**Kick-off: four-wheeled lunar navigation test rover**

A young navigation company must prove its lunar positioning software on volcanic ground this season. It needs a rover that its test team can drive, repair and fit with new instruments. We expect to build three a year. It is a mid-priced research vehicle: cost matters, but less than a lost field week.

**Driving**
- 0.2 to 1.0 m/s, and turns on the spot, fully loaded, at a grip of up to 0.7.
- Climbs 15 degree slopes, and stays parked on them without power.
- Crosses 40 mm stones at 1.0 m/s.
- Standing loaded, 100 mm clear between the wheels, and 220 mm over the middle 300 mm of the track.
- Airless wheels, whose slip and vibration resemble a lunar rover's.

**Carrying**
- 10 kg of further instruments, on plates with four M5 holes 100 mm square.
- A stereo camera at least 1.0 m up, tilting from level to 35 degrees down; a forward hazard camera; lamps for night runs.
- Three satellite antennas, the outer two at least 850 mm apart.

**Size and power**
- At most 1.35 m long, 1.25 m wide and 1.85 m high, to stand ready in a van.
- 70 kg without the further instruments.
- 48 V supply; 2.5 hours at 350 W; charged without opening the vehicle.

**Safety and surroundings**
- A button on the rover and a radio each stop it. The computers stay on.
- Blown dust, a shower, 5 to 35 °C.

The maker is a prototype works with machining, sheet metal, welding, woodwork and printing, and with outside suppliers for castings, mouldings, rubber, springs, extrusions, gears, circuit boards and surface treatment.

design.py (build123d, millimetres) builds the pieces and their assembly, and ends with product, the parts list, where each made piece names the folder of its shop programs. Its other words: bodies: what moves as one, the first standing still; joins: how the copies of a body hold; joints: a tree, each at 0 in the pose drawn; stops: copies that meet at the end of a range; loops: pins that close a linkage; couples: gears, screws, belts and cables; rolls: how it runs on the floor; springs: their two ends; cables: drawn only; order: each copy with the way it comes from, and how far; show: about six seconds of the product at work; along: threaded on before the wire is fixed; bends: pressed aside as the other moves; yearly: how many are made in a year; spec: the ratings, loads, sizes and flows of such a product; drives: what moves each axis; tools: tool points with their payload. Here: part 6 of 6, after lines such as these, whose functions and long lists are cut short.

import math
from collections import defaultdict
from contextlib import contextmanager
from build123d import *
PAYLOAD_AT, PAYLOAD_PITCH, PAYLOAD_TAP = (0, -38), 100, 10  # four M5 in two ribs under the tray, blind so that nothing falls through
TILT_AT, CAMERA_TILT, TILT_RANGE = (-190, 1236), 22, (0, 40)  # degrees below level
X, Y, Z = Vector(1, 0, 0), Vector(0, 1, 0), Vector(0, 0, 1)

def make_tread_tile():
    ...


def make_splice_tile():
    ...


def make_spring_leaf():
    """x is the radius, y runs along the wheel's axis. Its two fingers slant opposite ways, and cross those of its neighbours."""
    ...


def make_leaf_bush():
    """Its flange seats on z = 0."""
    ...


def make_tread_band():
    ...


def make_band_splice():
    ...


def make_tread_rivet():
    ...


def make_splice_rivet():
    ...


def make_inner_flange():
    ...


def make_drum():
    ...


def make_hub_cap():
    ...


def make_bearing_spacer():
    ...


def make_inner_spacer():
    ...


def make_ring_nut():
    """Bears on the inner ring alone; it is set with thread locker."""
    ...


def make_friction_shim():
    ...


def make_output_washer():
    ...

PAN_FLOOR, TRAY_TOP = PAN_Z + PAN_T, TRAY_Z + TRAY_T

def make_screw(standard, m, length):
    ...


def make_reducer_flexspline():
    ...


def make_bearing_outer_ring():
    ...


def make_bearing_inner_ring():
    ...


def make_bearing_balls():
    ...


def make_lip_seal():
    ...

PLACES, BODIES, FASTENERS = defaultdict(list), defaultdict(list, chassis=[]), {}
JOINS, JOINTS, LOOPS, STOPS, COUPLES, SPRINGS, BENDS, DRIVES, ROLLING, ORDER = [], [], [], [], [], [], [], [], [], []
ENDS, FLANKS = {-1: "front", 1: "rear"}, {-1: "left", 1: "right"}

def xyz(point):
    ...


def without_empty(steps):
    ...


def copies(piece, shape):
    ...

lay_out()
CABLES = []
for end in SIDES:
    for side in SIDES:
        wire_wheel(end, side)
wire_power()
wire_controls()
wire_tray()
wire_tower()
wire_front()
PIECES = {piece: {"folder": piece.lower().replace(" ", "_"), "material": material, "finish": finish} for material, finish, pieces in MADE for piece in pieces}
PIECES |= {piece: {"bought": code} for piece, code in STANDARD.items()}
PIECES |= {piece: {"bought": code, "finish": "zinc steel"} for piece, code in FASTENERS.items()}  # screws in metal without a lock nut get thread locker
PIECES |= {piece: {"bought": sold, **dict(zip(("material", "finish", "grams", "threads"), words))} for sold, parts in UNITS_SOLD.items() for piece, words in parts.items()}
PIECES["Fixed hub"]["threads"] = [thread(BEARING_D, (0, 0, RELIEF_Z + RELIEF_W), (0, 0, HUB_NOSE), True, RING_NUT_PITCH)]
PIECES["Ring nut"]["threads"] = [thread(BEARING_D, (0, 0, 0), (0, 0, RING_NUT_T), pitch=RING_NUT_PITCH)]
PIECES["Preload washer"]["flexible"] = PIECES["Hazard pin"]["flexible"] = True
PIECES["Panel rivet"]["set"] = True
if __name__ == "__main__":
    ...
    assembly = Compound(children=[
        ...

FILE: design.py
        *copies("Cap screw M3x12", make_screw("ISO4762", 3, 12)),  # Cap screw M3x12
        *copies("Drum", make_drum()),  # Drum
        *copies("Lip seal", make_lip_seal()),  # Lip seal
        *copies("Wheel bearing outer", make_bearing_outer_ring()),  # Wheel bearing outer
        *copies("Wheel bearing balls", make_bearing_balls()),  # Wheel bearing balls
        *copies("Wheel bearing inner", make_bearing_inner_ring()),  # Wheel bearing inner
        *copies("Bearing spacer", make_bearing_spacer()),  # Bearing spacer
        *copies("Inner spacer", make_inner_spacer()),  # Inner spacer
        *copies("Ring nut", make_ring_nut()),  # Ring nut
        *copies("Hub cap", make_hub_cap()),  # Hub cap
        *copies("Friction shim", make_friction_shim()),  # Friction shim
        *copies("Flexspline", make_reducer_flexspline()),  # Flexspline
        *copies("Output washer", make_output_washer()),  # Output washer
        *copies("Spring leaf", make_spring_leaf()),  # Spring leaf
        *copies("Leaf bush", make_leaf_bush()),  # Leaf bush
        *copies("Inner flange", make_inner_flange()),  # Inner flange
        *copies("Button screw M4x10", make_screw("ISO7380", 4, 10)),  # Button screw M4x10
        *copies("Tread band", make_tread_band()),  # Tread band
        *copies("Band splice", make_band_splice()),  # Band splice
        *copies("Tread tile", make_tread_tile()),  # Tread tile
        *copies("Splice tile", make_splice_tile()),  # Splice tile
        *copies("Splice rivet", make_splice_rivet()),  # Splice rivet
        *copies("Tread rivet", make_tread_rivet()),  # Tread rivet
        *copies("Countersunk screw M5x20", make_screw("ISO10642", 5, 20)),  # Countersunk screw M5x20
    ])

DAMPERS = [f"{end} {flank} damper rod" for end in ENDS.values() for flank in FLANKS.values()]

product = {
    "name": "Four-wheeled lunar navigation test rover",
    "yearly": 3,
    "pieces": PIECES,
    "bodies": dict(BODIES),
    "joins": JOINS,
    "joints": JOINTS,
    "loops": LOOPS,
    "stops": STOPS,
    "couples": COUPLES,
    "springs": SPRINGS,
    "bends": BENDS,
    "drives": DRIVES,
    "rolls": {"along": xyz(-X), "wheels": ROLLING},  # it also turns, by running one side faster than the other
    "tools": [{"on": "Tray-1", "at": [*PAYLOAD_AT, TRAY_TOP], "payload_kg": 10}],
    # 48 V, 24 A with all drives at rated torque and 48 A for seconds: battery (40 A fuse, touch-safe plug) > isolator > contactor > bus bar > four drivers,
    #   which give their motors 7.4 A rated and 15 A peak. The chopper on the bus bar burns what a full battery refuses. The precharge unit bridges the contactor with 22 ohm (2.5 A)
    #   only from its enable until the bus is at 90%, and then closes the contactor; a bus that stays low for 2 s (270 J in the resistor) locks it out.
    #   A hybrid cable takes phases, Hall sensors, brake and the encoder's screened RS-422 pairs to a keyed plug under the axle, and on to each hub.
    #   The isolator also feeds the fuse block, with 5 A for each converter. The socket on the tray charges the battery through its own port.
    # 24 V, 4.7 A: converter > power board, with a terminal block for each cable. Its fuses feed three lamps (1.3 A, through relay K3 on the controller's third output);
    #   the switch with the stereo camera and the access point, the receiver and the stop radio (1.4 A); and the drive controller and the stop circuit (2 A).
    #   Stop: each of the safety relay's two channels runs through a contact of the stop button and one of the stop radio. The relay closes only at the reset button, and only
    #   while the contactor's mirror contact shows it open. One of its contacts frees the drivers' safe torque off; the other feeds the board's relay K1.
    #   The controller's first output closes K1, for the pilot lamp and the precharge unit, which passes this feed on to the contactor's coil (0.2 A): with the lamp dark, both ways to the bus are open.
    #   Its second output runs through the four drivers' ready contacts to K2, which lifts the brakes (1.2 A, looped through the drivers with the CAN bus) while the motors hold.
    #   A stop, a driver's fault, the controller's watchdog or parking drops them. The release button lifts them while it is held, from the 24 V rail or the outside socket.
    # 12 V, 5.5 A: converter > fan and computer, which feeds the inertial unit and the hazard camera by USB.
    # A cable of several cores is drawn as one, and most plugs as the sockets that they sit in
    "cables": CABLES,
    "order": without_empty(ORDER),  # each cable is laid and plugged before what covers it, and before the straps close
    "show": [
        {"light": True, "seconds": 0.3},
        {"move": {"roll": 700, "camera tilt": TILT_RANGE[1] - CAMERA_TILT}, "seconds": 1.5},
        {"move": dict(zip(DAMPERS, (-20, -6, 0, 0))), "seconds": 0.8},
        {"move": dict(zip(DAMPERS, (0, 0, -6, -20))), "seconds": 0.8},
        {"move": dict.fromkeys(DAMPERS, 0) | {"camera tilt": -CAMERA_TILT}, "seconds": 0.8},
        {"move": {"roll": 0, "camera tilt": 0}, "seconds": 1.5},
    ],
    "spec": {"grams": 70000, "volts": 48, "watts": 350, "run_hours": 2.5},
}
